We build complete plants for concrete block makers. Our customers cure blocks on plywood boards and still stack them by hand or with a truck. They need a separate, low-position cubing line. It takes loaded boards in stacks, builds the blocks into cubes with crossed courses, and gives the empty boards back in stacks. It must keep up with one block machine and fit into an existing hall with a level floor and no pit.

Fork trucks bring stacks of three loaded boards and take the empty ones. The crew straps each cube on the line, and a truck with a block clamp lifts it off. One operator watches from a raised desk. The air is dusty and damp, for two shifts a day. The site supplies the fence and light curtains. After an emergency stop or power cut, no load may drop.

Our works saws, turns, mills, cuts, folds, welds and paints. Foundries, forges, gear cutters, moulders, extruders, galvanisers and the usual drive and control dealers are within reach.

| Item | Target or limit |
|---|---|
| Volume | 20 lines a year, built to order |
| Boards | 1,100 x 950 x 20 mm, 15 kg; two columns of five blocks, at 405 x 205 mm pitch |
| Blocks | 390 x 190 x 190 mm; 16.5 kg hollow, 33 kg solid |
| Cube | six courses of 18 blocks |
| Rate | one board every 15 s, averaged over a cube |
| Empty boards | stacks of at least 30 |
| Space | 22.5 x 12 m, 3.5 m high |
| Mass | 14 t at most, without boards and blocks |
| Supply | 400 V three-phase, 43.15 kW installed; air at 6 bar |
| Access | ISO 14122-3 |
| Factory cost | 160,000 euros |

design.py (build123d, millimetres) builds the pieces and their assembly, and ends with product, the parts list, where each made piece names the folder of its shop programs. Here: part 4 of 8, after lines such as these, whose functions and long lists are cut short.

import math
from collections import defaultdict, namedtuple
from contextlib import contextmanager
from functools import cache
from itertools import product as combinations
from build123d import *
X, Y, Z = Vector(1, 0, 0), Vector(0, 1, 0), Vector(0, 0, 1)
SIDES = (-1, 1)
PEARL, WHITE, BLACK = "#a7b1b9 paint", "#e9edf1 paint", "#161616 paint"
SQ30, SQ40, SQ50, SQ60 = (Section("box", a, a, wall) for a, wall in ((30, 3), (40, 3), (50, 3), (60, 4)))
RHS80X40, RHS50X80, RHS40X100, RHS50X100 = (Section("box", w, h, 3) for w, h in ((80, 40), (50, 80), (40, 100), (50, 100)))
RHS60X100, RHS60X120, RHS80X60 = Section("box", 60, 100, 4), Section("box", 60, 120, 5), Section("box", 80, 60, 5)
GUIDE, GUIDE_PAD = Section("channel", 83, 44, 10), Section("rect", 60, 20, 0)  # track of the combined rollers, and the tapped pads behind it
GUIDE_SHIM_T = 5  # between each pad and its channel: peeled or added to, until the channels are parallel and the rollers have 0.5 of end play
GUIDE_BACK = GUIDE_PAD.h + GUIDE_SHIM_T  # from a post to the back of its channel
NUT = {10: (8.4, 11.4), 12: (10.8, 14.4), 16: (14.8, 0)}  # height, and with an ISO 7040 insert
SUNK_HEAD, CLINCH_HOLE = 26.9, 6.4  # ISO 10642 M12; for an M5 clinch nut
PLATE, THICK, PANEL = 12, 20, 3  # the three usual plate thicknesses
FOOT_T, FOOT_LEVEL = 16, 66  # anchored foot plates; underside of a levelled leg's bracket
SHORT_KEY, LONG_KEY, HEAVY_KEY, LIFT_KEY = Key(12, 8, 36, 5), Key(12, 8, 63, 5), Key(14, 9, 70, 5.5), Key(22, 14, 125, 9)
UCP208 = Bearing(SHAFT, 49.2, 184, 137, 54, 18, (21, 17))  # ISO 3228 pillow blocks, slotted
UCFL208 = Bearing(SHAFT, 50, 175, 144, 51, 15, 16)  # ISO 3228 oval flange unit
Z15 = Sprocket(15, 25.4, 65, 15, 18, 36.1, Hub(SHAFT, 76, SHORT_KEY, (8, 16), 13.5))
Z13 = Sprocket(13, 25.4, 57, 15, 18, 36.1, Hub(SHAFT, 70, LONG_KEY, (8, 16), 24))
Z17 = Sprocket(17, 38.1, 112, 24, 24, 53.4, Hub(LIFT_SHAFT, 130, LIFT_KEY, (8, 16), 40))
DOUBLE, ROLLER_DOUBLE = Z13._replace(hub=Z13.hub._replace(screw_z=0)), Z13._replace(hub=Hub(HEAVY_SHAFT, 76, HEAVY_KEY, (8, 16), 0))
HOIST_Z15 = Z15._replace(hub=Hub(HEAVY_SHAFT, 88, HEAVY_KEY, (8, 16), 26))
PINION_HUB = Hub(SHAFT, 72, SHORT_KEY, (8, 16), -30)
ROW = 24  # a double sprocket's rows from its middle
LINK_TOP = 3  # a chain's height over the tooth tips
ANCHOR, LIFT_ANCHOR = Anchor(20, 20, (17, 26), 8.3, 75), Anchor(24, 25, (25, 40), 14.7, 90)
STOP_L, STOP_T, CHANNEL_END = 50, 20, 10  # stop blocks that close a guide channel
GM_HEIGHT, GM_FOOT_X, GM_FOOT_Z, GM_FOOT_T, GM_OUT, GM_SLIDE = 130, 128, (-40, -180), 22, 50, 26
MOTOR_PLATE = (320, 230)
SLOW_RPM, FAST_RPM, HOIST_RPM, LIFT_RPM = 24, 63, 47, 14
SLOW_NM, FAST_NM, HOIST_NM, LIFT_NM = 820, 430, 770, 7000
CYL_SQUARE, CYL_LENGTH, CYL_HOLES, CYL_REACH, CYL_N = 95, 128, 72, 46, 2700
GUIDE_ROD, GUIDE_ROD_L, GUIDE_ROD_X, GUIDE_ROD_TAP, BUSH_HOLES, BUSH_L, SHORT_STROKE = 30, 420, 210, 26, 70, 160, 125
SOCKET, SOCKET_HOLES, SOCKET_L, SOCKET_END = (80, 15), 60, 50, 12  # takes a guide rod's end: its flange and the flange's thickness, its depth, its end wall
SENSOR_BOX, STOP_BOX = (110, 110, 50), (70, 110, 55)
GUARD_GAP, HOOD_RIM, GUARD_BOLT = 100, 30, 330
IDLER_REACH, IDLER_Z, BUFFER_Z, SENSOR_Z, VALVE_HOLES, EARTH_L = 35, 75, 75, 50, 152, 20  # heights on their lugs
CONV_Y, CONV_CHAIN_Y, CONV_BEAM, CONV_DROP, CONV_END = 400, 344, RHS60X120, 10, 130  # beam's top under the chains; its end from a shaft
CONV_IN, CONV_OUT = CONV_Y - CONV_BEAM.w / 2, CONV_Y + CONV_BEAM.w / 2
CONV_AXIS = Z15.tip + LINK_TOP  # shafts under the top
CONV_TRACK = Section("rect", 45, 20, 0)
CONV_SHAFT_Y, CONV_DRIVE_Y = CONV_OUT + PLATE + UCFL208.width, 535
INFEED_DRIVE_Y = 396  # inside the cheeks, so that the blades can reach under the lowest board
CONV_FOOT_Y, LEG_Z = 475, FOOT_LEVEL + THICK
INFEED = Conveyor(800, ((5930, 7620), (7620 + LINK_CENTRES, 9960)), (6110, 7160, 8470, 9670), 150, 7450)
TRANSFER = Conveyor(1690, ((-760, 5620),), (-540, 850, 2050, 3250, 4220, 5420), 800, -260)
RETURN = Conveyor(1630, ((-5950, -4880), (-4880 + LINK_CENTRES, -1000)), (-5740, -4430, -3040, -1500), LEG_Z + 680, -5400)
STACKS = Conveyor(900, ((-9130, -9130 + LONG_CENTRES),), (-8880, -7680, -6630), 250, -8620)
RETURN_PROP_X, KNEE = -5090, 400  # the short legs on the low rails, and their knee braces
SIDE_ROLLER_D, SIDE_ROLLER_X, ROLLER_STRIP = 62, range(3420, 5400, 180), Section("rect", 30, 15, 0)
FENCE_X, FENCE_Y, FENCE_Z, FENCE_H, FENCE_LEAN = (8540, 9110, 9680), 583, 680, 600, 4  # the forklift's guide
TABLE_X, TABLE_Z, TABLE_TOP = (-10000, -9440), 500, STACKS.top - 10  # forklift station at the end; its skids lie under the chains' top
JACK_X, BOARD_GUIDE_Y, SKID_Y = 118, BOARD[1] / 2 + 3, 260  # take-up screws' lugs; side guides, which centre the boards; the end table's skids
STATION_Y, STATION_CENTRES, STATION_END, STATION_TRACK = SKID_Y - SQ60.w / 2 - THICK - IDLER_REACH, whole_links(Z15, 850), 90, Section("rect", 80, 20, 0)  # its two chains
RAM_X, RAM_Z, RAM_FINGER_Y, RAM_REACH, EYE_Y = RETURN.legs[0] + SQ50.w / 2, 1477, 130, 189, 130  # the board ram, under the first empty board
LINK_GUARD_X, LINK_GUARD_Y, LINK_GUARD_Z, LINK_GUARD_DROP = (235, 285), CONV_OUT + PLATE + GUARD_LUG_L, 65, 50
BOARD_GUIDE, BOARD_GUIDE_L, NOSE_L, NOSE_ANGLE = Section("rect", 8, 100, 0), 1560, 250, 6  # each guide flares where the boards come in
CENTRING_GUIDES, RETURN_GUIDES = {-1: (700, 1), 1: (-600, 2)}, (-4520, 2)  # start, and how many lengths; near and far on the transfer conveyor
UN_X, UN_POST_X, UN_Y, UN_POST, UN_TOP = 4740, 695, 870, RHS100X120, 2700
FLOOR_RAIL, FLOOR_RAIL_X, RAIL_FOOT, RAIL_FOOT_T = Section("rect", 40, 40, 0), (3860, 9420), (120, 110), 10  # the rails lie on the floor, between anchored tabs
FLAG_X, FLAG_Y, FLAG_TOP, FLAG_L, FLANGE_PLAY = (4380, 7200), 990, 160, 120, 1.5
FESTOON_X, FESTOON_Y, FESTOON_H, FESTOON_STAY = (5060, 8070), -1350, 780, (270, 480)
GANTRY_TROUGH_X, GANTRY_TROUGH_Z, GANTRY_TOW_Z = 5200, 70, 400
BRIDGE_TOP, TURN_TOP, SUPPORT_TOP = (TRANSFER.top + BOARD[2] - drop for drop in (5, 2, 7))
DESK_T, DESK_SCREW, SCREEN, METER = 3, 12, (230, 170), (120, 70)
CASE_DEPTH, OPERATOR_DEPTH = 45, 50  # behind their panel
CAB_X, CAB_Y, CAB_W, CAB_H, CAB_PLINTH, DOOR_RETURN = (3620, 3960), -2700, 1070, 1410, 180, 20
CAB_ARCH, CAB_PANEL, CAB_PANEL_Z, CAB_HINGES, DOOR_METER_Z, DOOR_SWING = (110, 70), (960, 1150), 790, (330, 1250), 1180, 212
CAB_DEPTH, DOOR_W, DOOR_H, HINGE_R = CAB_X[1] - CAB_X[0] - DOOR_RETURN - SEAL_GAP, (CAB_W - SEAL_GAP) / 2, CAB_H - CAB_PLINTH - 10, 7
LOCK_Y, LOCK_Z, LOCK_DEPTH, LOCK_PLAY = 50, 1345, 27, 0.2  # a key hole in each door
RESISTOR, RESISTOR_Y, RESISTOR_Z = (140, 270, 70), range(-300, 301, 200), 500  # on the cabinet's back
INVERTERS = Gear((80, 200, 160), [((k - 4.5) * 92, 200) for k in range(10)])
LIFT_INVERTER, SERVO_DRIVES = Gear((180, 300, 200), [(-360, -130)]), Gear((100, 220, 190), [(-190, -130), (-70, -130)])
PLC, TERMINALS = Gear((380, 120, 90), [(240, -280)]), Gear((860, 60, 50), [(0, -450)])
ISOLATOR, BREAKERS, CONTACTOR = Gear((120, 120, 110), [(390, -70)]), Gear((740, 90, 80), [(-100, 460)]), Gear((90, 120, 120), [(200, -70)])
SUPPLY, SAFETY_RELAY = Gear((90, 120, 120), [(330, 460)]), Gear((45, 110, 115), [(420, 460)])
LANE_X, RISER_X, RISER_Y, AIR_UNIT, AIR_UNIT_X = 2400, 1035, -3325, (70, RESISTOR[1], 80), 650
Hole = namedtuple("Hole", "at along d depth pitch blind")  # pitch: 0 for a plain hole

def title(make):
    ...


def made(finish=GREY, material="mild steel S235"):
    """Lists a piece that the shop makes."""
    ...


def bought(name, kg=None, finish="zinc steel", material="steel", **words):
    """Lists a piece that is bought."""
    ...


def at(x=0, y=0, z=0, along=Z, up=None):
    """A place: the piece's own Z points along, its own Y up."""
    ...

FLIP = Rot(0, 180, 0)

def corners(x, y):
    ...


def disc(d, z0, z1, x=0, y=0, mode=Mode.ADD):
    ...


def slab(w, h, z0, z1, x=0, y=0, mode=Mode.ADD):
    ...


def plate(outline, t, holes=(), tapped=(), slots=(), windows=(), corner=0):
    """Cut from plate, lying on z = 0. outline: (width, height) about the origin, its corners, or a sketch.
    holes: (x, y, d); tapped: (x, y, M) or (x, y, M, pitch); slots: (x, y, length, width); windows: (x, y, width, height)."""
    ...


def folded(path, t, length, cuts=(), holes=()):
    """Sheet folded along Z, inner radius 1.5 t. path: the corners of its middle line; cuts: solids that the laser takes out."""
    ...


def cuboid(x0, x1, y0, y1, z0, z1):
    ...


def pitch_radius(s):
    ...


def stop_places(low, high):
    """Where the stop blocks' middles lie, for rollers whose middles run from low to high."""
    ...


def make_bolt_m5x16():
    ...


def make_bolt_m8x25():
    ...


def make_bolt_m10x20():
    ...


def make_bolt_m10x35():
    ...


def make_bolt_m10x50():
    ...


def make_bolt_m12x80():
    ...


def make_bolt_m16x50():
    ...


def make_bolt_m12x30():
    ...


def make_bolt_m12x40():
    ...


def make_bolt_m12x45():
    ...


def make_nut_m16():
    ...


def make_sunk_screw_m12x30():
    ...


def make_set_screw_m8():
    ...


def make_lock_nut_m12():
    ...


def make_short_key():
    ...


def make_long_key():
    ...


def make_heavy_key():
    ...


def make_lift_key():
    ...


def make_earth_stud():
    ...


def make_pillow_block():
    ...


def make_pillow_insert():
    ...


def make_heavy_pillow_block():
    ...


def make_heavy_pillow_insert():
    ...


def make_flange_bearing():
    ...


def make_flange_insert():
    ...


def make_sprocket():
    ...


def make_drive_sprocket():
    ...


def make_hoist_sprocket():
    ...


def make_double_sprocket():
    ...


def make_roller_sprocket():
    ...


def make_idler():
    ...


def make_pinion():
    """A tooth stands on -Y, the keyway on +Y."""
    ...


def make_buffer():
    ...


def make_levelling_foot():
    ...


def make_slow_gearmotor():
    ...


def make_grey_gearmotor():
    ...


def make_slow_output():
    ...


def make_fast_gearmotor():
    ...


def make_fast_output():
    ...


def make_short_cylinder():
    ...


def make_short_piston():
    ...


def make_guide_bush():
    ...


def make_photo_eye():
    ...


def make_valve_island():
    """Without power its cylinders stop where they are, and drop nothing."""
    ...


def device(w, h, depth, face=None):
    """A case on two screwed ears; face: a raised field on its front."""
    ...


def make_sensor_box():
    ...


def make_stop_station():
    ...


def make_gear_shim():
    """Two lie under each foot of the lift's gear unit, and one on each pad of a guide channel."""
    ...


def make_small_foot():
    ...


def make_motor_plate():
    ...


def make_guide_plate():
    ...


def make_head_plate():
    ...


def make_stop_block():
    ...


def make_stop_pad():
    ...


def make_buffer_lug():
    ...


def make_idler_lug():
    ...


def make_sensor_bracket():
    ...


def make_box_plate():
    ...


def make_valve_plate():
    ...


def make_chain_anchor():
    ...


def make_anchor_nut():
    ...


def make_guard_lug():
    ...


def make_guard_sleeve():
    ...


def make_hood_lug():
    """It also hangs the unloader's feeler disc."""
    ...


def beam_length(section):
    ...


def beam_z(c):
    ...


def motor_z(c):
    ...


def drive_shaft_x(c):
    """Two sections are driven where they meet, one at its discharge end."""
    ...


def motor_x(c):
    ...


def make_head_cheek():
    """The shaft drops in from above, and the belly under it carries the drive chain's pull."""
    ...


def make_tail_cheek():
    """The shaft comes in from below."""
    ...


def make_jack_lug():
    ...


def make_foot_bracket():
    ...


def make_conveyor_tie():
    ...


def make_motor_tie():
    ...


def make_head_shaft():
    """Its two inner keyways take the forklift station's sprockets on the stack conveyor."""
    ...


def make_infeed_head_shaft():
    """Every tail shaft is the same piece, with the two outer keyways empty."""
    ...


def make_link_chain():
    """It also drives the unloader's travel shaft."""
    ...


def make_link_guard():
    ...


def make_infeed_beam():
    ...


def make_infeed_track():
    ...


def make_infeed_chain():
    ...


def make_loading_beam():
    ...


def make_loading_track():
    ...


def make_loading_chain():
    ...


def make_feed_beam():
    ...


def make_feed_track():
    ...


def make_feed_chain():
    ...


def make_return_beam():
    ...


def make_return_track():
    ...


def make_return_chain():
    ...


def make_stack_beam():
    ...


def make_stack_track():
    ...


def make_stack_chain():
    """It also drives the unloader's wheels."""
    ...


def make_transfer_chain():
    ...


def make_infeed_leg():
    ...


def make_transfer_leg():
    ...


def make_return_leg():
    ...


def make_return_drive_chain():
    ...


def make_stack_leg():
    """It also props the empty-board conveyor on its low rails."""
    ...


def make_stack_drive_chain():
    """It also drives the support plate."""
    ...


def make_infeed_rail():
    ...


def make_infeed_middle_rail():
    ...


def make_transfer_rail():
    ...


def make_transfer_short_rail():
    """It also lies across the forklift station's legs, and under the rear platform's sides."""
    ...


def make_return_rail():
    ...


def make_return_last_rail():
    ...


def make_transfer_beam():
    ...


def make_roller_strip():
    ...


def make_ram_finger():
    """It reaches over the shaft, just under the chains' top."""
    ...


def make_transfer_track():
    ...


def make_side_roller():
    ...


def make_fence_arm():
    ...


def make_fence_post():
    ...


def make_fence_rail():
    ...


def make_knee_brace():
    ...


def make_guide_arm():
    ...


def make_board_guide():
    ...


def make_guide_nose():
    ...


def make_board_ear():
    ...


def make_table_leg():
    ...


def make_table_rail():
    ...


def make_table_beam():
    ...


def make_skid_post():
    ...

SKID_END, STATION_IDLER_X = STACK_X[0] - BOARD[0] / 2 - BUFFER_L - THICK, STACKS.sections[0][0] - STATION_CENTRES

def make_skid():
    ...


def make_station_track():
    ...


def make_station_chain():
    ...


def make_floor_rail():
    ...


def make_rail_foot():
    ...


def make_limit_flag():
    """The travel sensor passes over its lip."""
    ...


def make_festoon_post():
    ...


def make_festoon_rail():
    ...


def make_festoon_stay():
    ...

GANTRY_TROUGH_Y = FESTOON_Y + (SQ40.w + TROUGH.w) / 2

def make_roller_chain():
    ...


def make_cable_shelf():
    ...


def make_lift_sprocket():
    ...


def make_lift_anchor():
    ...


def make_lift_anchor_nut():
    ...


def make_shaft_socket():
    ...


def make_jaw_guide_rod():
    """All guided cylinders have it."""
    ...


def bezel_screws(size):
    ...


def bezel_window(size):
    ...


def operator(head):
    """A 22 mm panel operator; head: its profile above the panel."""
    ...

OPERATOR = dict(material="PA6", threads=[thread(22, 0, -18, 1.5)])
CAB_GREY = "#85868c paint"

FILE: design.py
def cabinet_door(s):
    """Its outer face lies on y = 0, its key hole toward s."""
    t, half, z = PANEL / 2, (DOOR_W - PANEL) / 2, DOOR_METER_Z - CAB_PLINTH
    w, h = bezel_window(METER)
    holes = [Hole(Vector(x, 0, z), -Y, CLINCH_HOLE, PANEL, 0, False) for x, _ in bezel_screws(METER)]
    holes.append(Hole(Vector(s * ((CAB_W - DOOR_W) / 2 - LOCK_Y), 0, LOCK_Z - CAB_PLINTH), -Y, 14, PANEL, 0, False))
    return folded([(-half, -DOOR_RETURN), (-half, -t), (half, -t), (half, -DOOR_RETURN)], PANEL, DOOR_H, [cuboid(-w / 2, w / 2, -PANEL - 1, 1, z - h / 2, z + h / 2)], holes)


@made(PEARL)
def make_near_door():
    return cabinet_door(-1)


@made(PEARL)
def make_far_door():
    return cabinet_door(1)


@made(PEARL)
def make_door_cap():
    """Closes a door's top or bottom."""
    with BuildSketch() as outline:
        Rectangle(DOOR_W, DOOR_RETURN, align=(Align.CENTER, Align.MAX))
        fillet(outline.vertices().group_by(Axis.Y)[-1], 2.5 * PANEL)
    return plate(outline.sketch, PANEL)


LOCK = "weld-on quarter-turn lock for an 8 mm square key, sprung at each end of its turn"


@bought(LOCK, 0.12, "zinc steel")
def make_lock_case():
    """It stands on the door's inner face."""
    with BuildPart() as piece:
        slab(60, 28, 0, 3)
        disc(28, 3, LOCK_DEPTH + LOCK_PLAY - 0.1)
        disc(14.1, 0, LOCK_DEPTH + LOCK_PLAY, mode=Mode.SUBTRACT)
        with BuildSketch(Plane.XY.offset(7.95)) as quarter:
            Circle(12)
            with Locations((3, -3)):
                Rectangle(15, 15, align=(Align.MAX, Align.MIN), mode=Mode.INTERSECT)
        extrude(quarter.sketch, 6.1, mode=Mode.SUBTRACT)
    return piece.part


@bought(LOCK, 0.05, "zinc steel")
def make_lock_tongue():
    """Its edges are ramps, which draw the door onto its seals."""
    face = LOCK_DEPTH + LOCK_PLAY
    with BuildPart() as piece:
        slab(8, 8, -2, 6)
        disc(14, 6, face)
        slab(6, 11, 8, 14, y=5.5)
        with BuildSketch(Plane.XY.offset(face)) as tongue:
            with Locations((0, 17.5)):
                SlotCenterToCenter(35, 20, 90)
        extrude(tongue.sketch, 4)
        for s in SIDES:
            with BuildSketch(Plane.XZ.offset(-10)) as ramp:
                Polygon(*[(s * 3, face), (s * 10, face), (s * 10, face + 3)][::s], align=None)
            extrude(ramp.sketch, -40, mode=Mode.SUBTRACT)
    return piece.part


HINGE = "weld-on door hinge 80, with a pin that drives out"


@bought(HINGE, finish="zinc steel")
def make_hinge_pin():
    with BuildPart() as piece:
        for z in (-40, 15):
            disc(2 * HINGE_R - 2, z, z + 25)
            slab(25, 4, z, z + 25, -12.5, HINGE_R - 2)
        disc(6, -15, 15)
    return piece.part


@bought(HINGE, finish="zinc steel")
def make_hinge_knuckle():
    with BuildPart() as piece:
        disc(2 * HINGE_R - 2, -14.9, 14.9)
        slab(18, 4, -14.9, 14.9, 9, HINGE_R - 2)
        disc(6.1, -15, 15, mode=Mode.SUBTRACT)
    return piece.part


def switchgear(name, kg, finish="#3a3c40 plastic"):
    return bought(name, kg, finish, "PC")


@switchgear("frequency inverter 4 kW 400 V 9.5 A, brake chopper, encoder input, brake output, safe torque off", 1.8)
def make_inverter():
    return device(*INVERTERS.size, (50, 60))


@switchgear("frequency inverter 15 kW 400 V 32 A, brake chopper, encoder input, brake output, safe torque off", 8)
def make_lift_inverter():
    return device(*LIFT_INVERTER.size, (70, 100))


@made(CAB_GREY)
def make_resistor_plate():
    """It also carries the air service unit."""
    return plate((60, RESISTOR[1] + 50), PLATE, tapped=[(0, s * (RESISTOR[1] / 2 + 12), 5) for s in SIDES], corner=6)


@bought("braking resistor 100 ohm 1 kW, 6 kW for 10 s, 800 V, in a perforated case with a thermal switch", 2.5, "zinc steel")
def make_braking_resistor():
    return device(*RESISTOR, (RESISTOR[0] - 30, RESISTOR[1] - 30))


@switchgear("servo drive 5 kW 400 V 16 A, 42 A peak, built-in braking resistor, brake output, safe torque off", 3.5)
def make_servo_drive():
    return device(*SERVO_DRIVES.size, (50, 60))


@switchgear("PLC with Ethernet and fieldbus, 48 inputs, 32 outputs, 24 V 30 W", 2)
def make_controller():
    return device(*PLC.size, (340, 50))


@switchgear("terminal strip with earth bar, 400 V 125 A", 2.5, "#9a9a92 plastic")
def make_terminal_strip():
    return device(*TERMINALS.size, (840, 20))


@switchgear("main isolator with fuses, three poles, 400 V 125 A, side drive", 1.4)
def make_isolator():
    return device(*ISOLATOR.size, (20, 80))


@bought("isolator handle 22 mm, for three padlocks, IP65, with its shaft", finish="#b01c14 plastic", **OPERATOR)
def make_isolator_handle():
    shaft = CAB_W / 2 - ISOLATOR.places[0][0] - ISOLATOR.size[0] / 2
    with BuildPart() as piece:
        add(operator([(34, 0), (34, 10), (24, 12), (24, 20), (0, 20)]))
        slab(16, 70, 20, 42)
        disc(8, -shaft, -OPERATOR_DEPTH)
    return piece.part


@switchgear("busbar 400 V 125 A with a three-pole breaker for each drive: ten of 16 A, two of 25 A, one of 40 A", 6, "#d8d8d0 plastic")
def make_breaker_row():
    return device(*BREAKERS.size, (BREAKERS.size[0] - 20, 40))


@switchgear("main contactor 400 V 115 A, coil 24 V", 1.8)
def make_contactor():
    return device(*CONTACTOR.size, (60, 40))


@switchgear("power supply 400 V to 24 V 20 A, with its own breaker", 1.3, "#9a9a92 plastic")
def make_power_supply():
    return device(*SUPPLY.size, (60, 40))


@switchgear("safety relay, two channels, 24 V", 0.3, "#d8b418 plastic")
def make_safety_relay():
    return device(*SAFETY_RELAY.size, (30, 60))


@bought("air service unit G1/2: lockable valve, filter, regulator 6 bar, soft-start and dump valve 24 V 3 W, manifold", 1.8, "#9a9a92 plastic", "aluminium")
def make_air_unit():
    return device(*AIR_UNIT, (40, 40))


# ======================================================================== How pieces are put together
PLACES, BODIES = defaultdict(list), defaultdict(list, frame=[])
JOINS, JOINTS, STOPS, COUPLES, DRIVES, CABLES, MOUNTED, TOOLS = ([] for _ in range(8))
SOLID, BOUNDS, PORT = {}, {}, {}  # each copy's shape and box; where each cable ends
Unit = namedtuple("Unit", "body welded steps copies")
OPEN = [Unit("frame", False, [], [])]  # the units being built, outermost first


@cache
def own_bounds(make):
    box = make().bounding_box()
    return list(combinations(*zip(box.min, box.max)))


def span(points):
    return [(min(c), max(c)) for c in zip(*points)]


def overlap(a, b):
    return [min(p[1], q[1]) - max(p[0], q[0]) for p, q in zip(a, b)]


def point(place, x=0, y=0, z=0):
    return (place * Pos(x, y, z)).position


def heading(place, way=Z):
    return point(place, *way) - place.position


def copy_of(make, place, body):
    PLACES[title(make)].append(place)
    name = f"{title(make)}-{len(PLACES[title(make)])}"
    SOLID[name] = Compound.cast(make().wrapped.Moved(place.wrapped))
    BOUNDS[name] = span(point(place, *p) for p in own_bounds(make))
    BODIES[body or OPEN[-1].body].append(name)
    return name


def step(names, copies, way):
    """Adds a step to the order: the copies come from the given side, or from the first that is free."""
    box = span(p for c in copies for p in zip(*BOUNDS[c]))
    there = [BOUNDS[c] for c in OPEN[-1].copies]

    def in_the_way(w):
        k = [abs(v) > 0.5 for v in w].index(True)
        swept = [(lo - 1e5 * (tuple(w)[i] < -0.5), hi + 1e5 * (tuple(w)[i] > 0.5)) for i, (lo, hi) in enumerate(box)]
        return sum(min(overlap(swept, other)) > 0.01 for other in there)

    if way == "wound":
        OPEN[-1].steps.append({"put": names, "in_place": "wound"})
    elif not there:
        OPEN[-1].steps.append({"put": names})
    elif isinstance(way, list):
        OPEN[-1].steps.append({"put": names, "path": [list(move) for move in way]})
    else:
        way = way or min((Z, -Y, Y, X, -X, -Z), key=in_the_way)
        travel = sum(abs(v) * (hi - lo) for v, (lo, hi) in zip(way, box)) + 50
        OPEN[-1].steps.append({"put": names, "from": [round(v, 4) for v in way], "travel": round(travel)})
    OPEN[-1].copies.extend(copies)


def put(make, place, way=None, body=None, **joins):
    """Places one copy. In a weldment it is welded to all that it abuts; joins names other holds: press=copy."""
    name = copy_of(make, place, body)
    for other in OPEN[-1].copies if OPEN[-1].welded else ():
        shared = sorted(overlap(BOUNDS[name], BOUNDS[other]))
        if shared[0] > -0.01 and shared[1] > 1.5 and shared[2] > 10 and SOLID[name].distance_to(SOLID[other]) < 0.2:
            JOINS.append([name, other, "weld"])  # MIG fillets
    for kind, others in joins.items():
        JOINS.extend([name, other, kind] for other in ([others] if isinstance(others, str) else others))
    step([name], [name], way)
    return name


def put_unit(fixed, moving, place, body, way, out=0, on=None):
    """Places the two parts of a bought unit; its moving part belongs to the given body."""
    names = [copy_of(fixed, place, on), copy_of(moving, place * Pos(0, 0, out), body)]
    step(names, names, way)
    return names


def screw(make, place, body=None, travel=None):
    return put(make, place, [heading(place) * travel] if travel else heading(place), body)


def anchored(make, place):
    MOUNTED.append(put(make, place))


@contextmanager
def unit(name, body=None, welded=False, way=Z):
    """What is put inside is built aside, and then comes in as a whole."""
    OPEN.append(Unit(body or OPEN[-1].body, welded, [], []))
    yield
    done = OPEN.pop()
    OPEN[-1].steps.append({"group": name, "steps": done.steps})
    step(["@" + name], done.copies, way)


def weldment(name, body=None, way=Z):
    return unit(name, body, True, way)


def joint(name, kind, place, on=None, axis=None, **words):
    """The body of that name turns about, or slides along, the place's Z."""
    JOINTS.append({"name": name, "type": kind, "on": on or OPEN[-1].body, "moves": name, "at": list(place.position), "axis": list(axis or heading(place)), **words})


def stops(name, ends, first, last):
    STOPS.extend({"joint": name, "at": end, "between": list(pair)} for end, pair in zip(ends, (first, last)))


def drive(name, by, rated, speed, brake=True, peak=1.5):
    """peak: what the inverter gives for a minute. Light moves run up to 85 Hz, the servos to 3000 rpm."""
    DRIVES.append({"joint": name, "by": by, "rated": round(rated), "peak": round(rated * peak), "speed": round(speed), "brake": brake})


HUBS = {make_sprocket: Z15.hub, make_drive_sprocket: Z13.hub, make_double_sprocket: DOUBLE.hub, make_roller_sprocket: ROLLER_DOUBLE.hub,
        make_hoist_sprocket: HOIST_Z15.hub, make_lift_sprocket: Z17.hub, make_pinion: PINION_HUB}
KEYS = {SHORT_KEY: make_short_key, LONG_KEY: make_long_key, HEAVY_KEY: make_heavy_key, LIFT_KEY: make_lift_key}
HEAVY_PILLOW = make_heavy_pillow_block, make_heavy_pillow_insert


def keyed(make, place, body, way):
    """A sprocket or pinion, slid on over its key and locked by its set screw."""
    hub = HUBS[make]
    put(KEYS[hub.key], place, heading(place, Y), body)
    wheel = put(make, place, way, body)
    screw(make_set_screw_m8, place * at(hub.bore / 2 + hub.screw[1], 0, hub.screw_z, X), body)
    return wheel


def locked(ring, shaft):
    JOINS.append([ring, shaft, "press"])  # an insert slides on and is locked by its own two set screws


def flange_bearing(place, shaft, body, bolted=True):
    locked(put_unit(make_flange_bearing, make_flange_insert, place, body, [heading(place) * 3 * UCFL208.width])[1], shaft)
    if bolted:
        flange_bolts(place)


def flange_bolts(place, bolt=make_bolt_m12x30):
    for s in SIDES:
        screw(bolt, place * Pos(s * UCFL208.pitch / 2, 0, UCFL208.base))


def pillow_bearing(place, shaft, body, way, parts=(make_pillow_block, make_pillow_insert)):
    locked(put_unit(*parts, place, body, way)[1], shaft)


def pillow_bolts(place, b=UCP208, bolt=make_bolt_m12x30):
    for s in SIDES:
        screw(bolt, place * at(s * b.pitch / 2, b.base - b.height, 0, Y))


def under_bearing(place, depth, b=UCP208):
    """So far under the base of a pillow block at this place, facing up."""
    return place * at(0, -b.height - depth, 0, Y)


def jacked(plate_at, rods, rod, rod_top, lay_plate):
    """Threaded rods, with a nut under and over the plate that lies at this place. rod_top: from the plate's underside."""
    for x, y in corners(*rods):
        put(rod, plate_at * Pos(x, y, rod_top), [Z * 40])
        put(make_nut_m16, plate_at * Pos(x, y, -NUT[16][0]), [Z * (rod_top + 20)])
    lay_plate([Z * (rod_top + 5)])
    for x, y in corners(*rods):
        put(make_nut_m16, plate_at * Pos(x, y, THICK), [Z * (rod_top - THICK + 5)])


def earth_stud(name, place, **joins):
    put(make_earth_stud, place, heading(place), **joins)
    PORT[name + " earth"] = place * Pos(0, 0, EARTH_L)


def earth_place(place):
    return place * at(MOTOR_PLATE[0] / 2, -GM_HEIGHT - THICK / 2, GM_FOOT_Z[1] - GM_OUT, X, Y)


def under_motor(place):
    return place * at(0, -GM_HEIGHT - THICK, sum(GM_FOOT_Z) / 2 - GM_OUT, Y)


def motor_seat(place, make=make_motor_plate):
    """Inside a weldment: the plate that a gearmotor stands on, for a sprocket at this place, and the frame's earth stud."""
    put(make, under_motor(place))
    put(make_earth_stud, earth_place(place), heading(place, X))


def gearmotor_drive(name, place, parts, way=None, sprocket=make_drive_sprocket):
    """Bolts down a gearmotor whose sprocket lies at this place. Gives the unit's two copies and the sprocket."""
    body, face = name + " motor", place * Pos(0, 0, -GM_OUT)
    with unit(body, way=way or heading(place, Y)):
        by = put_unit(*parts, face, body, Z)
        wheel = keyed(sprocket, place, body, heading(place))
    for s, z in combinations(SIDES, GM_FOOT_Z):
        screw(make_bolt_m12x40, face * at(s * GM_FOOT_X, GM_FOOT_T - GM_HEIGHT, z, Y))
    joint(body, "hinge", place, axis=Vector(*map(abs, heading(place))))
    PORT[name] = face * at(parts[0]().terminal_box, 0, -320, X, Y)
    stud, out = earth_place(place) * Pos(0, 0, EARTH_L), point(place, MOTOR_PLATE[0] / 2 + 45) - place.position
    box = point(face, 0, -28, -295)
    earth([(OPEN[-1].body, p) for p in (stud.position, point(stud, z=25), box + out, box + heading(place, X) * parts[0]().terminal_box)])
    return by, wheel


def chain_drive(make, axis, a, b, follower, driver):
    """Closes a chain round the sprockets at a and b. follower, driver: (joint, sprocket)."""
    belt = put(make, Plane(a, x_dir=Vector(b) - Vector(a), z_dir=axis).location, "wound")
    if follower:
        COUPLES.append({"follows": follower[0], "drive": driver[0], "between": [follower[1], driver[1]], "belt": belt})


def hoist_chain(body, shaft, lug, top, low, s, side):
    """A roller chain from the anchor's top, over the sprocket at top, round the idler at height low, and back up to the anchor's nut."""
    a, stud, nut = (LIFT_ANCHOR, make_lift_anchor, make_lift_anchor_nut) if s is Z17 else (ANCHOR, make_chain_anchor, make_anchor_nut)
    r, on = pitch_radius(s), OPEN[-1].body
    anchor, bottom = Vector(top.X, top.Y, lug + a.lug / 2) + side * r, Vector(top.X, top.Y, low)
    screw(stud, at(*anchor, Z, side), body)
    put(nut, at(*anchor, Z, side), [Z * -(a.m + 5)], body)
    way = [(body, anchor + Z * a.reach, Z), (on, top + side * r, Z), (shaft, top + Z * r, -side), (on, top - side * r, -Z),
           (on, bottom - side * r, -Z), (on, bottom - Z * r, side), (on, bottom + side * r, Z), (body, anchor - Z * a.reach, Z)]
    CABLES.append({"d": round(s.pitch * 0.8), "finish": "blackened steel", "through": [[b, list(p), list(d)] for b, p, d in way]})


def chain_hoist(slide, shaft, axis, side, s, driven=True):
    """The chains' strands on the given side rise with the slide."""
    turns = math.degrees(axis.cross(side).Z / pitch_radius(s))
    COUPLES.append({"follows": shaft, "drive": slide, "ratio": turns, "cable": True} if driven else {"follows": slide, "drive": shaft, "ratio": 1 / turns, "cable": True})


def leaning(foot, way, run, rise):
    """The place of a brace that leans from its foot that way."""
    return at(*foot, (way * run + Z * rise).normalized(), Z.cross(way))


def lugs(guard, hood, run, out, face):
    """Inside a tower's weldment: on the side whose posts' outer faces lie at out * face."""
    for a, z in combinations((guard.start, guard.start + guard.length), (guard.bottom + GUARD_BOLT, guard.top - GUARD_BOLT)):
        put(make_guard_lug, at(*run * a + out * face + Z * z, out))
    for s in SIDES:
        put(make_hood_lug, at(*run * ((hood.start + hood.end) / 2 + s * hood.lugs) + out * face + Z * hood.lug_z, out))


def side_guard(name, guard, run, out, face, upright, rail, band, net=None, cross_bar=None):
    half = SQ30.w / 2
    origin = run * guard.start + out * (face + GUARD_GAP - PANEL - half)
    with weldment(name, way=out):
        for a in (0, guard.length):
            put(upright, at(*origin + run * a + Z * guard.bottom, Z, out))
            for z in (guard.bottom + GUARD_BOLT, guard.top - GUARD_BOLT):
                put(make_guard_sleeve, at(*origin + run * a - out * half + Z * z, out), out)
        for z in (guard.bottom + half, guard.top - half):
            put(rail, at(*origin + run * half + Z * z, run))
        for z in guard.bars:
            put(cross_bar, at(*origin + run * half + Z * z, run))
        if net:
            put(net, Plane(origin + run * half + out * (7 - out.dot(run.cross(Z))) + Z * (guard.bottom + SQ30.w), x_dir=run, z_dir=run.cross(Z)).location, out)
        for z, up in ((guard.bottom, Z), (guard.top, -Z)):
            back = PANEL * (out.dot(run.cross(up)) < 0)
            put(band, Plane(origin - run * half + out * (half + back) + Z * z, x_dir=run, z_dir=run.cross(up)).location, out)
    for a, z in combinations((0, guard.length), (guard.bottom + GUARD_BOLT, guard.top - GUARD_BOLT)):
        screw(make_bolt_m10x50, at(*origin + run * a + out * half + Z * z, out))


def hood_sides(hood, run, face, side):
    """Inside a hood's weldment: its two bolted panels."""
    left = Z.cross(run)
    put(side, at(*run * hood.start - left * (face + GUARD_GAP) + Z * hood.top, run))
    put(side, at(*run * hood.end + left * (face + GUARD_GAP) + Z * hood.top, -run))


def hood_end(hood, run, face, make, s):
    along = Z.cross(run) * s
    put(make, at(*run * (hood.end if s > 0 else hood.start) - along * (face + GUARD_GAP - PANEL) + Z * hood.top, along), run * s)

def hood_bolts(hood, run, face):
    for s, k in combinations(SIDES, SIDES):
        out = Z.cross(run) * k
        screw(make_bolt_m10x20, at(*run * ((hood.start + hood.end) / 2 + s * hood.lugs) + out * (face + GUARD_GAP) + Z * hood.lug_z, out))


def air_cylinder(name, place, parts, stroke, out=0, way=None):
    """Bolts a cylinder behind the plate whose back lies at this place; its rod, out by so much, drives the body of that name."""
    by = put_unit(*parts, place, name, way or [heading(place) * -(CYL_REACH + out + THICK + 10), heading(place, Y) * -200], out)
    for x, y in corners(CYL_HOLES / 2, CYL_HOLES / 2):
        screw(make_bolt_m10x35, place * Pos(x, y, THICK), travel=160)
    ends = [-out, stroke - out]
    joint(name, "slide", place, range=ends)
    stops(name, ends, by, by)
    drive(name, by, CYL_N, 200, False, 1.1)
    PORT[name] = [place * at(0, CYL_SQUARE / 2 + 12, z, Y) for z in (-18, 18 - CYL_LENGTH - stroke)]


@contextmanager
def guided_cylinder(name, place, parts, stroke, out=0, way=None, boxed=False, sockets=False):
    """A cylinder between two guide rods. Inside, the weldment that it moves is built, from the head plate's place.
    boxed: it stands between two beams, and a bar lies in front of its head plate. sockets: the rods end in them."""
    air_cylinder(name, place, parts, stroke, out, boxed and -heading(place))
    for s in SIDES:
        put(make_guide_bush, place * Pos(s * GUIDE_ROD_X, 0, 0), -heading(place))
        for k in SIDES:
            screw(make_bolt_m8x25, place * Pos(s * GUIDE_ROD_X + k * BUSH_HOLES / 2, 0, -10) * FLIP)
    head = place * Pos(0, 0, CYL_REACH + out)
    with unit(name, name, way=way or heading(place)):
        yield head
        for s in SIDES * sockets:
            put(make_shaft_socket, head * Pos(s * GUIDE_ROD_X, 0, THICK), heading(place))
            for x, y in corners(SOCKET_HOLES / 2, SOCKET_HOLES / 2):
                screw(make_bolt_m10x35, head * Pos(s * GUIDE_ROD_X + x, y, THICK + SOCKET[1]))
    end, wall, bolt = (THICK + SOCKET_L, SOCKET_END, make_bolt_m12x30) if sockets else (0, THICK, make_bolt_m12x40)
    for s in SIDES:
        behind = [heading(place) * -(CYL_REACH + out + BUSH_L + 10), Z * -500] if out else -heading(place)
        put(make_jaw_guide_rod, head * Pos(s * GUIDE_ROD_X, 0, end) * FLIP, behind, name)
        put(bolt, head * Pos(s * GUIDE_ROD_X, 0, end + wall), [heading(place) * 42, heading(place, Y) * 150] if boxed else [heading(place) * 160], name)


def channel_place(foot, low, high, opening):
    """An upright guide channel on its pads and shims, along the post whose face stands over foot."""
    return at(*Vector(*foot, stop_places(low, high)[0] - STOP_L / 2 - CHANNEL_END) + opening * GUIDE_BACK, Z, opening)


def channel_pad(make, place, z):
    """Inside a weldment: behind the channel at this place, z from its start."""
    put(make, place * Pos(0, -GUIDE_SHIM_T - GUIDE_PAD.h / 2, z - GUIDE_PAD.w / 2), heading(place, Y))


def stop_pads(place, low, high):
    first, last = stop_places(low, high)
    for z in (0, last - first):
        channel_pad(make_stop_pad, place, CHANNEL_END + STOP_L / 2 + z)


def channel_shim(place, z, way):
    """Slid in between the channel at this place and its pad, z from its start."""
    put(make_gear_shim, place * at(0, -GUIDE_SHIM_T, z, Y), way)


def channel_screw(place, z, aside):
    """A countersunk screw through the channel and its shim, which comes in from aside."""
    channel_shim(place, z, [aside])
    screw(make_sunk_screw_m12x30, place * at(0, GUIDE.wall, z, Y), travel=100)


def channel_stop(place, low, high, s, aside=None):
    """Bolts the stop block at one end, and with it the channel and its shim. They come in past that end, or from aside. Gives the block."""
    first, last = stop_places(low, high)
    z, along, out = CHANNEL_END + (last - first) * (s > 0), heading(place) * s, heading(place, Y)
    channel_shim(place, z + STOP_L / 2, [aside] if aside else [along * 80, out * 100])
    block = put(make_stop_block, place * Pos(0, GUIDE.wall + STOP_T / 2, z), [out * 40, aside] if aside else [along * 70, out * 100])
    put(make_bolt_m16x50, place * at(0, GUIDE.wall + STOP_T, z + STOP_L / 2, Y), [out * 70, aside or along * 100])
    return block


def channel_stops(place, low, high, aside=None):
    return [channel_stop(place, low, high, s, aside) for s in SIDES]


def sensor(name, make, bracket):
    place = bracket * Pos(0, SENSOR_Z, 6)
    screw(make, place)
    PORT[name] = place * at(0, 0, -58, -Z)


def valve_island(name, place):
    put(make_valve_island, place * Pos(0, 0, 6), heading(place))
    for s in SIDES:
        screw(make_bolt_m5x16, place * Pos(s * VALVE_HOLES / 2, 0, 17))
    PORT[name] = place * Pos(0, 0, 76)


def screwed_device(make, place, height):
    put(make, place, heading(place))
    for s in SIDES:
        screw(make_bolt_m5x16, place * Pos(0, s * (height / 2 + 12), 6))


def sensor_box(name, place):
    """On the plate at this place. Its sockets are listed by the side they lie on, below or above."""
    screwed_device(make_sensor_box, place * Pos(0, 0, PLATE), SENSOR_BOX[1])
    PORT[name] = {s: [place * at(x, s * SENSOR_BOX[1] / 2, PLATE + 32, Y * s) for x in (-42, -26, 26, 42)] for s in SIDES}


def stop_station(name, place):
    screwed_device(make_stop_station, place * Pos(0, 0, PLATE), STOP_BOX[1])
    PORT[name + " stop"] = place * at(24, -STOP_BOX[1] / 2, PLATE + 30, -Y)


def loose(name, place, ends, on="frame", kind="slide", **words):
    """Work that only lies on the machine."""
    joint(name, kind, place, on, range=ends, loose=True, **words)


@contextmanager
def fitted_to(body):
    """What is put inside belongs to that body."""
    OPEN.append(OPEN[-1]._replace(body=body))
    yield
    OPEN.pop()


def conveyor_frame(c, beams, tracks, legs, rails):
    """Inside a weldment. beams, tracks: for each section, the pieces end to end; rails: one for each bay."""
    for s in SIDES:
        for section, row in zip(c.sections, beams):
            for k, make in enumerate(row):
                put(make, at(section[0] + CONV_END + k * beam_length(section) / len(row), s * CONV_Y, beam_z(c), X))
        for x in c.legs:
            put(legs, at(x, s * CONV_Y, LEG_Z, Z, X))
            put(make_foot_bracket, at(x, s * CONV_FOOT_Y, FOOT_LEVEL, Z, Y * s))
        for x, make in zip(c.legs, rails):
            put(make, at(x + RHS60X100.h / 2, s * CONV_Y, c.rail, X))
    for x in c.legs:
        for z in {LEG_Z + 50, c.top - CONV_AXIS}:
            put(make_conveyor_tie, at(x, -CONV_IN, z, Y))
    for s, (section, row) in combinations(SIDES, zip(c.sections, tracks)):
        for k, make in enumerate(row):
            put(make, at(section[0] + CONV_END + k * beam_length(section) / len(row), s * (CONV_IN - CONV_TRACK.w / 2), c.top - LINK_TOP - Z15.depth - CONV_TRACK.h / 2, X))
    for x, inward, driven in shaft_ends(c):
        for s in SIDES:
            near = s * CONV_OUT if s * inward < 0 else s * (CONV_OUT + PLATE)
            put(make_head_cheek if driven else make_tail_cheek, at(x, near, c.top - CONV_AXIS, -Y * inward))
            if not driven:
                put(make_jack_lug, at(x + inward * JACK_X, s * (CONV_OUT + PLATE), c.top - CONV_AXIS, X * inward, Y * s))
    for s in SIDES:
        put(make_motor_tie, at(motor_x(c) + s * 90, RHS50X100.w / 2 - CONV_Y, c.rail, Y))
    motor_seat(motor_place(c))
    for bracket in eye_brackets(c):
        put(make_sensor_bracket, bracket)


def eye_brackets(c):
    """Photo eyes between the strands look up at the boards."""
    return [at(x + SQ50.w / 2, EYE_Y, c.top - CONV_AXIS - 3, Z, X) for x in (c.legs[0], c.legs[-2])]


def drive_side(c):
    return -1 if c is INFEED else 1


def drive_wheels(c, x):
    """The sprockets that turn the head shaft at x, by their y; and the y of the chain from the motor, and of the one that links two sections."""
    if c is INFEED:
        return {s * INFEED_DRIVE_Y: make_drive_sprocket for s in (SIDES if x == drive_shaft_x(c) else (1,))}, -INFEED_DRIVE_Y, INFEED_DRIVE_Y
    if c is RETURN:
        return {CONV_DRIVE_Y: make_double_sprocket}, CONV_DRIVE_Y - ROW, CONV_DRIVE_Y + ROW
    return {CONV_DRIVE_Y: make_drive_sprocket}, CONV_DRIVE_Y, None


def motor_place(c):
    return at(motor_x(c), drive_wheels(c, drive_shaft_x(c))[1], motor_z(c), Y * drive_side(c))


def shaft_ends(c):
    """Each shaft's x, the way to its beam, and whether a drive chain turns it."""
    ends = [(x, inward) for section in c.sections for x, inward in zip(section, (1, -1))]
    return [(x, inward, abs(x - drive_shaft_x(c)) < 2 * CONV_END) for x, inward in ends]


def conveyor_drive(name, c, chains, drive_chain, parts, torque, rpm, head_shaft=make_head_shaft):
    side, z, head, wheels, turners, bodies = drive_side(c), c.top - CONV_AXIS, drive_shaft_x(c), {}, {}, {}
    for x, s in combinations(c.legs, SIDES):
        MOUNTED.append(put(make_levelling_foot, at(x, s * CONV_FOOT_Y, 0), -Z))
    for k, (x, inward, driven) in enumerate(shaft_ends(c), 1):
        body = bodies[x] = name if x == drive_shaft_x(c) else f"{name} shaft {k}"
        axis = at(x, 0, z, Y * side)
        turn_it = lambda: [keyed(make, at(x, y, z, Y * math.copysign(1, y)), body, [Y * math.copysign(160, y)]) for y, make in drive_wheels(c, x)[0].items()]
        with unit(body + " assembly", body, way=Z if driven else -Z):
            shaft = put(head_shaft if driven else make_infeed_head_shaft, axis * Pos(0, 0, -CONV_SHAFT_Y))
            for s in SIDES * (driven and c is STACKS):
                keyed(make_sprocket, at(x, s * STATION_Y, z, Y), body, [Y * s * 450])
            for s in SIDES:
                wheels[x, s] = keyed(make_sprocket, at(x, s * CONV_CHAIN_Y, z, Y), body, Y * s)
            if driven and c is INFEED:
                turners[x] = turn_it()
        for s in SIDES:
            seat = at(x, s * (CONV_OUT + PLATE), z, Y * s)
            flange_bearing(seat, shaft, body, driven)
            if not driven:
                flange_bolts(seat, make_bolt_m12x45)
                for i in SIDES:
                    put(make_lock_nut_m12, seat * Pos(i * UCFL208.pitch / 2, 0, -PLATE) * FLIP, [Y * -s * 22, Z * 120])
                jack = at(x, s * (CONV_OUT + PLATE + 14), z, X * inward, Y)
                with unit(f"{body} jack {s}", way=[X * inward * 50, Y * s * 100]):
                    put(make_bolt_m12x80, jack * Pos(0, 0, UCFL208.length / 2 + 80))
                    put(make_lock_nut_m12, jack * Pos(0, 0, JACK_X + PLATE), [X * -inward * 70])
        if driven and c is not INFEED:
            turners[x] = turn_it()
        joint(body, "hinge", at(x, 0, z, Y))
    by, wheel = gearmotor_drive(name, motor_place(c), parts, Y * side)
    _, y, link_y = drive_wheels(c, head)
    chain_drive(drive_chain, Y, (motor_x(c), y, motor_z(c)), (head, y, z), (name + " motor", wheel), (name, turners[head][0]))
    for x in turners.keys() - {head}:
        chain_drive(make_link_chain, Y, (x, link_y, z), (head, link_y, z), (bodies[x], turners[x][-1]), (name, turners[head][-1]))
    for section, make in zip(c.sections, chains):
        a, b = section if section[0] in turners else section[::-1]
        for s in SIDES:
            chain_drive(make, Y, (a, s * CONV_CHAIN_Y, z), (b, s * CONV_CHAIN_Y, z), s > 0 and (bodies[b], wheels[b, s]), (bodies[a], wheels[a, s]))
    for k, bracket in enumerate(eye_brackets(c), 1):
        sensor(f"{name} eye {k}", make_photo_eye, bracket)
    drive(name, by, torque, rpm * 6)


def infeed():
    c, middle = INFEED, (INFEED.sections[0][1] + INFEED.sections[1][0]) / 2
    lean, stop = at(0, -FENCE_Y, FENCE_Z) * Rot(FENCE_LEAN, 0, 0), at(c.legs[-1], CONV_OUT, 560, Y)
    with unit("infeed conveyor"):
        with weldment("infeed frame"):
            conveyor_frame(c, ([make_infeed_beam], [make_loading_beam]), ([make_infeed_track], [make_loading_track]), make_infeed_leg, (make_infeed_rail, make_infeed_middle_rail, make_transfer_rail))
            for x in FENCE_X:
                put(make_fence_arm, at(x - 25, -CONV_OUT, FENCE_Z + 40, -Y, X))
                put(make_fence_post, lean * at(x, -RHS50X100.w / 2, 0, Z, X), -Y)
            for z in (FENCE_H - 70, 180):
                put(make_fence_rail, lean * at(FENCE_X[0] - 50, RHS40X100.w / 2, z, X), Y)
            for s, x in combinations(SIDES, LINK_GUARD_X):
                put(make_guard_lug, at(middle + s * x, -CONV_OUT - PLATE, c.top - CONV_AXIS - LINK_GUARD_DROP + LINK_GUARD_Z, -Y))
            put(make_box_plate, stop, Y)
        conveyor_drive("infeed", c, (make_infeed_chain, make_loading_chain), make_roller_chain, (make_slow_gearmotor, make_slow_output), SLOW_NM, SLOW_RPM, make_infeed_head_shaft)
        stop_station("infeed", stop)
        guard = at(middle, -LINK_GUARD_Y, c.top - CONV_AXIS - LINK_GUARD_DROP, -Y)
        for s, half in zip(SIDES, (guard * at(0, 0, PANEL, -Z, Y), guard)):
            put(make_link_guard, half, -Y)
            for x in LINK_GUARD_X:
                screw(make_bolt_m10x20, guard * Pos(s * x, LINK_GUARD_Z, PANEL))


def side_guide(start, lengths, z, s):
    """Inside a weldment: on side s, with its nose at the far end."""
    y = s * (BOARD_GUIDE_Y + BOARD_GUIDE.w / 2)
    for k in range(lengths):
        put(make_board_guide, at(start + k * BOARD_GUIDE_L, y, z, X), Y * s)
    put(make_guide_nose, at(start + lengths * BOARD_GUIDE_L, y, z, X.rotate(Axis.Z, s * NOSE_ANGLE), Z * s), X)


def transfer():
    c = TRANSFER
    with unit("transfer conveyor"):
        with weldment("transfer frame"):
            conveyor_frame(c, ([make_transfer_beam] * 2,), ([make_transfer_track] * 2,), make_transfer_leg,
                           (make_return_rail, make_transfer_rail, make_transfer_rail, make_transfer_short_rail, make_transfer_rail))
            for s in SIDES:
                put(make_roller_strip, at(SIDE_ROLLER_X[0] - ROLLER_STRIP.w / 2, s * (CONV_OUT + ROLLER_STRIP.h / 2), c.top - SIDE_ROLLER_D / 2, X, Y), Y * s)
            for s, (start, lengths) in CENTRING_GUIDES.items():
                for x in (x for x in c.legs if start < x < start + lengths * BOARD_GUIDE_L):
                    put(make_guide_arm, at(x, s * CONV_OUT, beam_z(c) + 25, Y * s))
                side_guide(start, lengths, BRIDGE_TOP - BOARD_GUIDE.h / 2, s)
        for x, s in combinations(SIDE_ROLLER_X, SIDES):
            screw(make_side_roller, at(x, s * (CONV_OUT + ROLLER_STRIP.h), c.top - SIDE_ROLLER_D / 2, Y * s))
        conveyor_drive("transfer", c, (make_transfer_chain,), make_return_drive_chain, (make_fast_gearmotor, make_fast_output), FAST_NM, FAST_RPM)


def board_return():
    """Its ram pushes each board off the last shaft's cheeks and onto the stack in the collector."""
    c, ram, valves = RETURN, at(RAM_X, 0, RAM_Z, -X), at(motor_x(RETURN) - 90, -270, RETURN.rail + RHS50X100.h / 2, Z, X)
    with unit("empty-board conveyor"):
        with weldment("empty-board frame"):
            conveyor_frame(c, ([make_feed_beam], [make_return_beam]), ([make_feed_track], [make_return_track]), make_return_leg, (make_infeed_middle_rail, make_return_rail, make_return_last_rail))
            for s in SIDES:
                put(make_stack_leg, at(RETURN_PROP_X, s * CONV_Y, c.rail + RHS50X100.h / 2, Z, X), Y * s)
                put(make_knee_brace, at(c.legs[1] - RHS60X100.h / 2, s * CONV_Y, c.rail - RHS50X100.h / 2 - KNEE, (Z - X).normalized(), -Y), Y * s)
                for x in (*(leg_x + 20 for leg_x in c.legs[1:]), c.legs[0] + 150):
                    put(make_guide_arm, at(x, s * CONV_OUT, beam_z(c) + 25, Y * s))
                side_guide(*RETURN_GUIDES, c.top - 10, s)
                put(make_board_ear, at(c.legs[0] + 150, s * BOARD_GUIDE_Y, beam_z(c), Y * s))
            put(make_guide_plate, ram, -Z)
            put(make_valve_plate, valves, Z)
        conveyor_drive("board return", c, (make_feed_chain, make_return_chain), make_return_drive_chain, (make_fast_gearmotor, make_fast_output), FAST_NM, FAST_RPM)
        with guided_cylinder("board ram", ram, (make_short_cylinder, make_short_piston), SHORT_STROKE, way=[X * -25, Z * 300]) as head, weldment("ram head"):
            put(make_head_plate, head)
            for s in SIDES:
                put(make_ram_finger, at(head.position.X - THICK, s * RAM_FINGER_Y - THICK / 2, RAM_Z, Y), -X)
        valve_island("ram valves", valves)


def stack_conveyor():
    """Two short chains from its head shaft carry each stack on to the buffers of the forklift station."""
    c, z, inside = STACKS, STACKS.top - CONV_AXIS, SKID_Y - SQ60.w / 2
    buffer_lugs, eye = [at(SKID_END, s * SKID_Y, TABLE_TOP, X) for s in SIDES], at(TABLE_X[0] + 90, SKID_Y + RHS60X120.w / 2, TABLE_Z + 140, Z, Y)
    with unit("stack conveyor line", way=[Z * 200, X * -1500]):
        with weldment("stack frame"):
            conveyor_frame(c, ([make_stack_beam],), ([make_stack_track],), make_stack_leg, (make_transfer_rail, make_infeed_rail))
            for s in SIDES:
                put(make_table_rail, at(TABLE_X[1] + RHS60X100.h / 2, s * CONV_Y, c.rail + 60, X))
                for x in TABLE_X:
                    put(make_table_leg, at(x, s * CONV_Y, LEG_Z, Z, X))
                    put(make_foot_bracket, at(x, s * CONV_FOOT_Y, FOOT_LEVEL, Z, Y * s))
                put(make_table_rail, at(TABLE_X[0] + RHS60X100.h / 2, s * CONV_Y, LEG_Z + 70, X))
            for x in TABLE_X:
                put(make_conveyor_tie, at(x, -CONV_IN, LEG_Z + 50, Y))
                put(make_transfer_short_rail, at(x, -CONV_OUT - 5, TABLE_Z + 25, Y, X))
            for s in SIDES:
                put(make_table_beam, at(TABLE_X[0] - 50, s * SKID_Y, TABLE_Z + 50 + RHS60X120.h / 2, X))
                for x in (TABLE_X[0] + 30, sum(TABLE_X) / 2, TABLE_X[1] - 30):
                    put(make_skid_post, at(x, s * SKID_Y, TABLE_Z + 50 + RHS60X120.h, Z, X))
                put(make_skid, at(SKID_END, s * SKID_Y, TABLE_TOP - SQ60.h / 2, X))
                put(make_idler_lug, at(STATION_IDLER_X + IDLER_Z, s * inside, z, -Y * s, -X), -Y * s)
                put(make_station_track, at(STATION_IDLER_X + STATION_END, s * (inside - STATION_TRACK.w / 2), c.top - LINK_TOP - Z15.depth - STATION_TRACK.h / 2, X), Z)
            for place in buffer_lugs:
                put(make_buffer_lug, place, Z)
            put(make_sensor_bracket, eye, Y)
        for x, s in combinations(TABLE_X, SIDES):
            MOUNTED.append(put(make_levelling_foot, at(x, s * CONV_FOOT_Y, 0), -Z))
        conveyor_drive("stack conveyor", c, (make_stack_chain,), make_stack_drive_chain, (make_grey_gearmotor, make_slow_output), SLOW_NM, SLOW_RPM)
        for s, place in zip(SIDES, buffer_lugs):
            screw(make_buffer, place * Pos(0, BUFFER_Z, THICK))
            screw(make_idler, at(STATION_IDLER_X, s * (STATION_Y + IDLER_REACH), z, -Y * s))
            chain_drive(make_station_chain, Y, (STATION_IDLER_X, s * STATION_Y, z), (drive_shaft_x(c), s * STATION_Y, z), None, None)
        sensor("station eye", make_photo_eye, eye)


def floor_rails():
    """Gives the buffers at the rear and the front end of one rail."""
    for s in SIDES:
        lug_places = [at(x + k * THICK, s * UN_Y, RAIL_FOOT_T, -X * k) for x, k in zip(FLOOR_RAIL_X, SIDES)]
        with unit(f"floor rail {s}"):
            with weldment(f"floor rail weldment {s}"):
                put(make_floor_rail, at(FLOOR_RAIL_X[0], s * UN_Y, FLOOR_RAIL.h / 2, X))
                for x, k in combinations((FLAG_X[0], 5800, FLAG_X[1], 8300), SIDES):
                    anchored(make_rail_foot, at(x, s * UN_Y + k * FLOOR_RAIL.w / 2, 0, Z, Y * k))
                for x, k in zip(FLOOR_RAIL_X, SIDES):
                    anchored(make_rail_foot, at(x, s * UN_Y, 0, Z, X * k))
                for place in lug_places:
                    put(make_buffer_lug, place)
                for x in FLAG_X * (s < 0):
                    put(make_limit_flag, at(x - FLAG_L / 2, -FLAG_Y, RAIL_FOOT_T, X), Z)
            buffers = [screw(make_buffer, place * Pos(0, BUFFER_Z, THICK)) for place in lug_places]
    with weldment("cable gantry"):
        for x in FESTOON_X:
            for y in (FESTOON_Y, FESTOON_Y - FESTOON_STAY[0]):
                anchored(make_small_foot, at(x, y, 0))
            put(make_festoon_post, at(x, FESTOON_Y, PLATE))
            put(make_festoon_stay, leaning((x, FESTOON_Y - FESTOON_STAY[0], PLATE), Y, FESTOON_STAY[0] - SQ40.w / 2, FESTOON_STAY[1] - 60), -Y)
        for z in (90, FESTOON_H - SQ40.h / 2):
            put(make_festoon_rail, at(FESTOON_X[0] + SQ40.w / 2, FESTOON_Y, z, X))
        put(make_cable_shelf, at(GANTRY_TROUGH_X, GANTRY_TROUGH_Y, GANTRY_TROUGH_Z, X), Y)
    return buffers
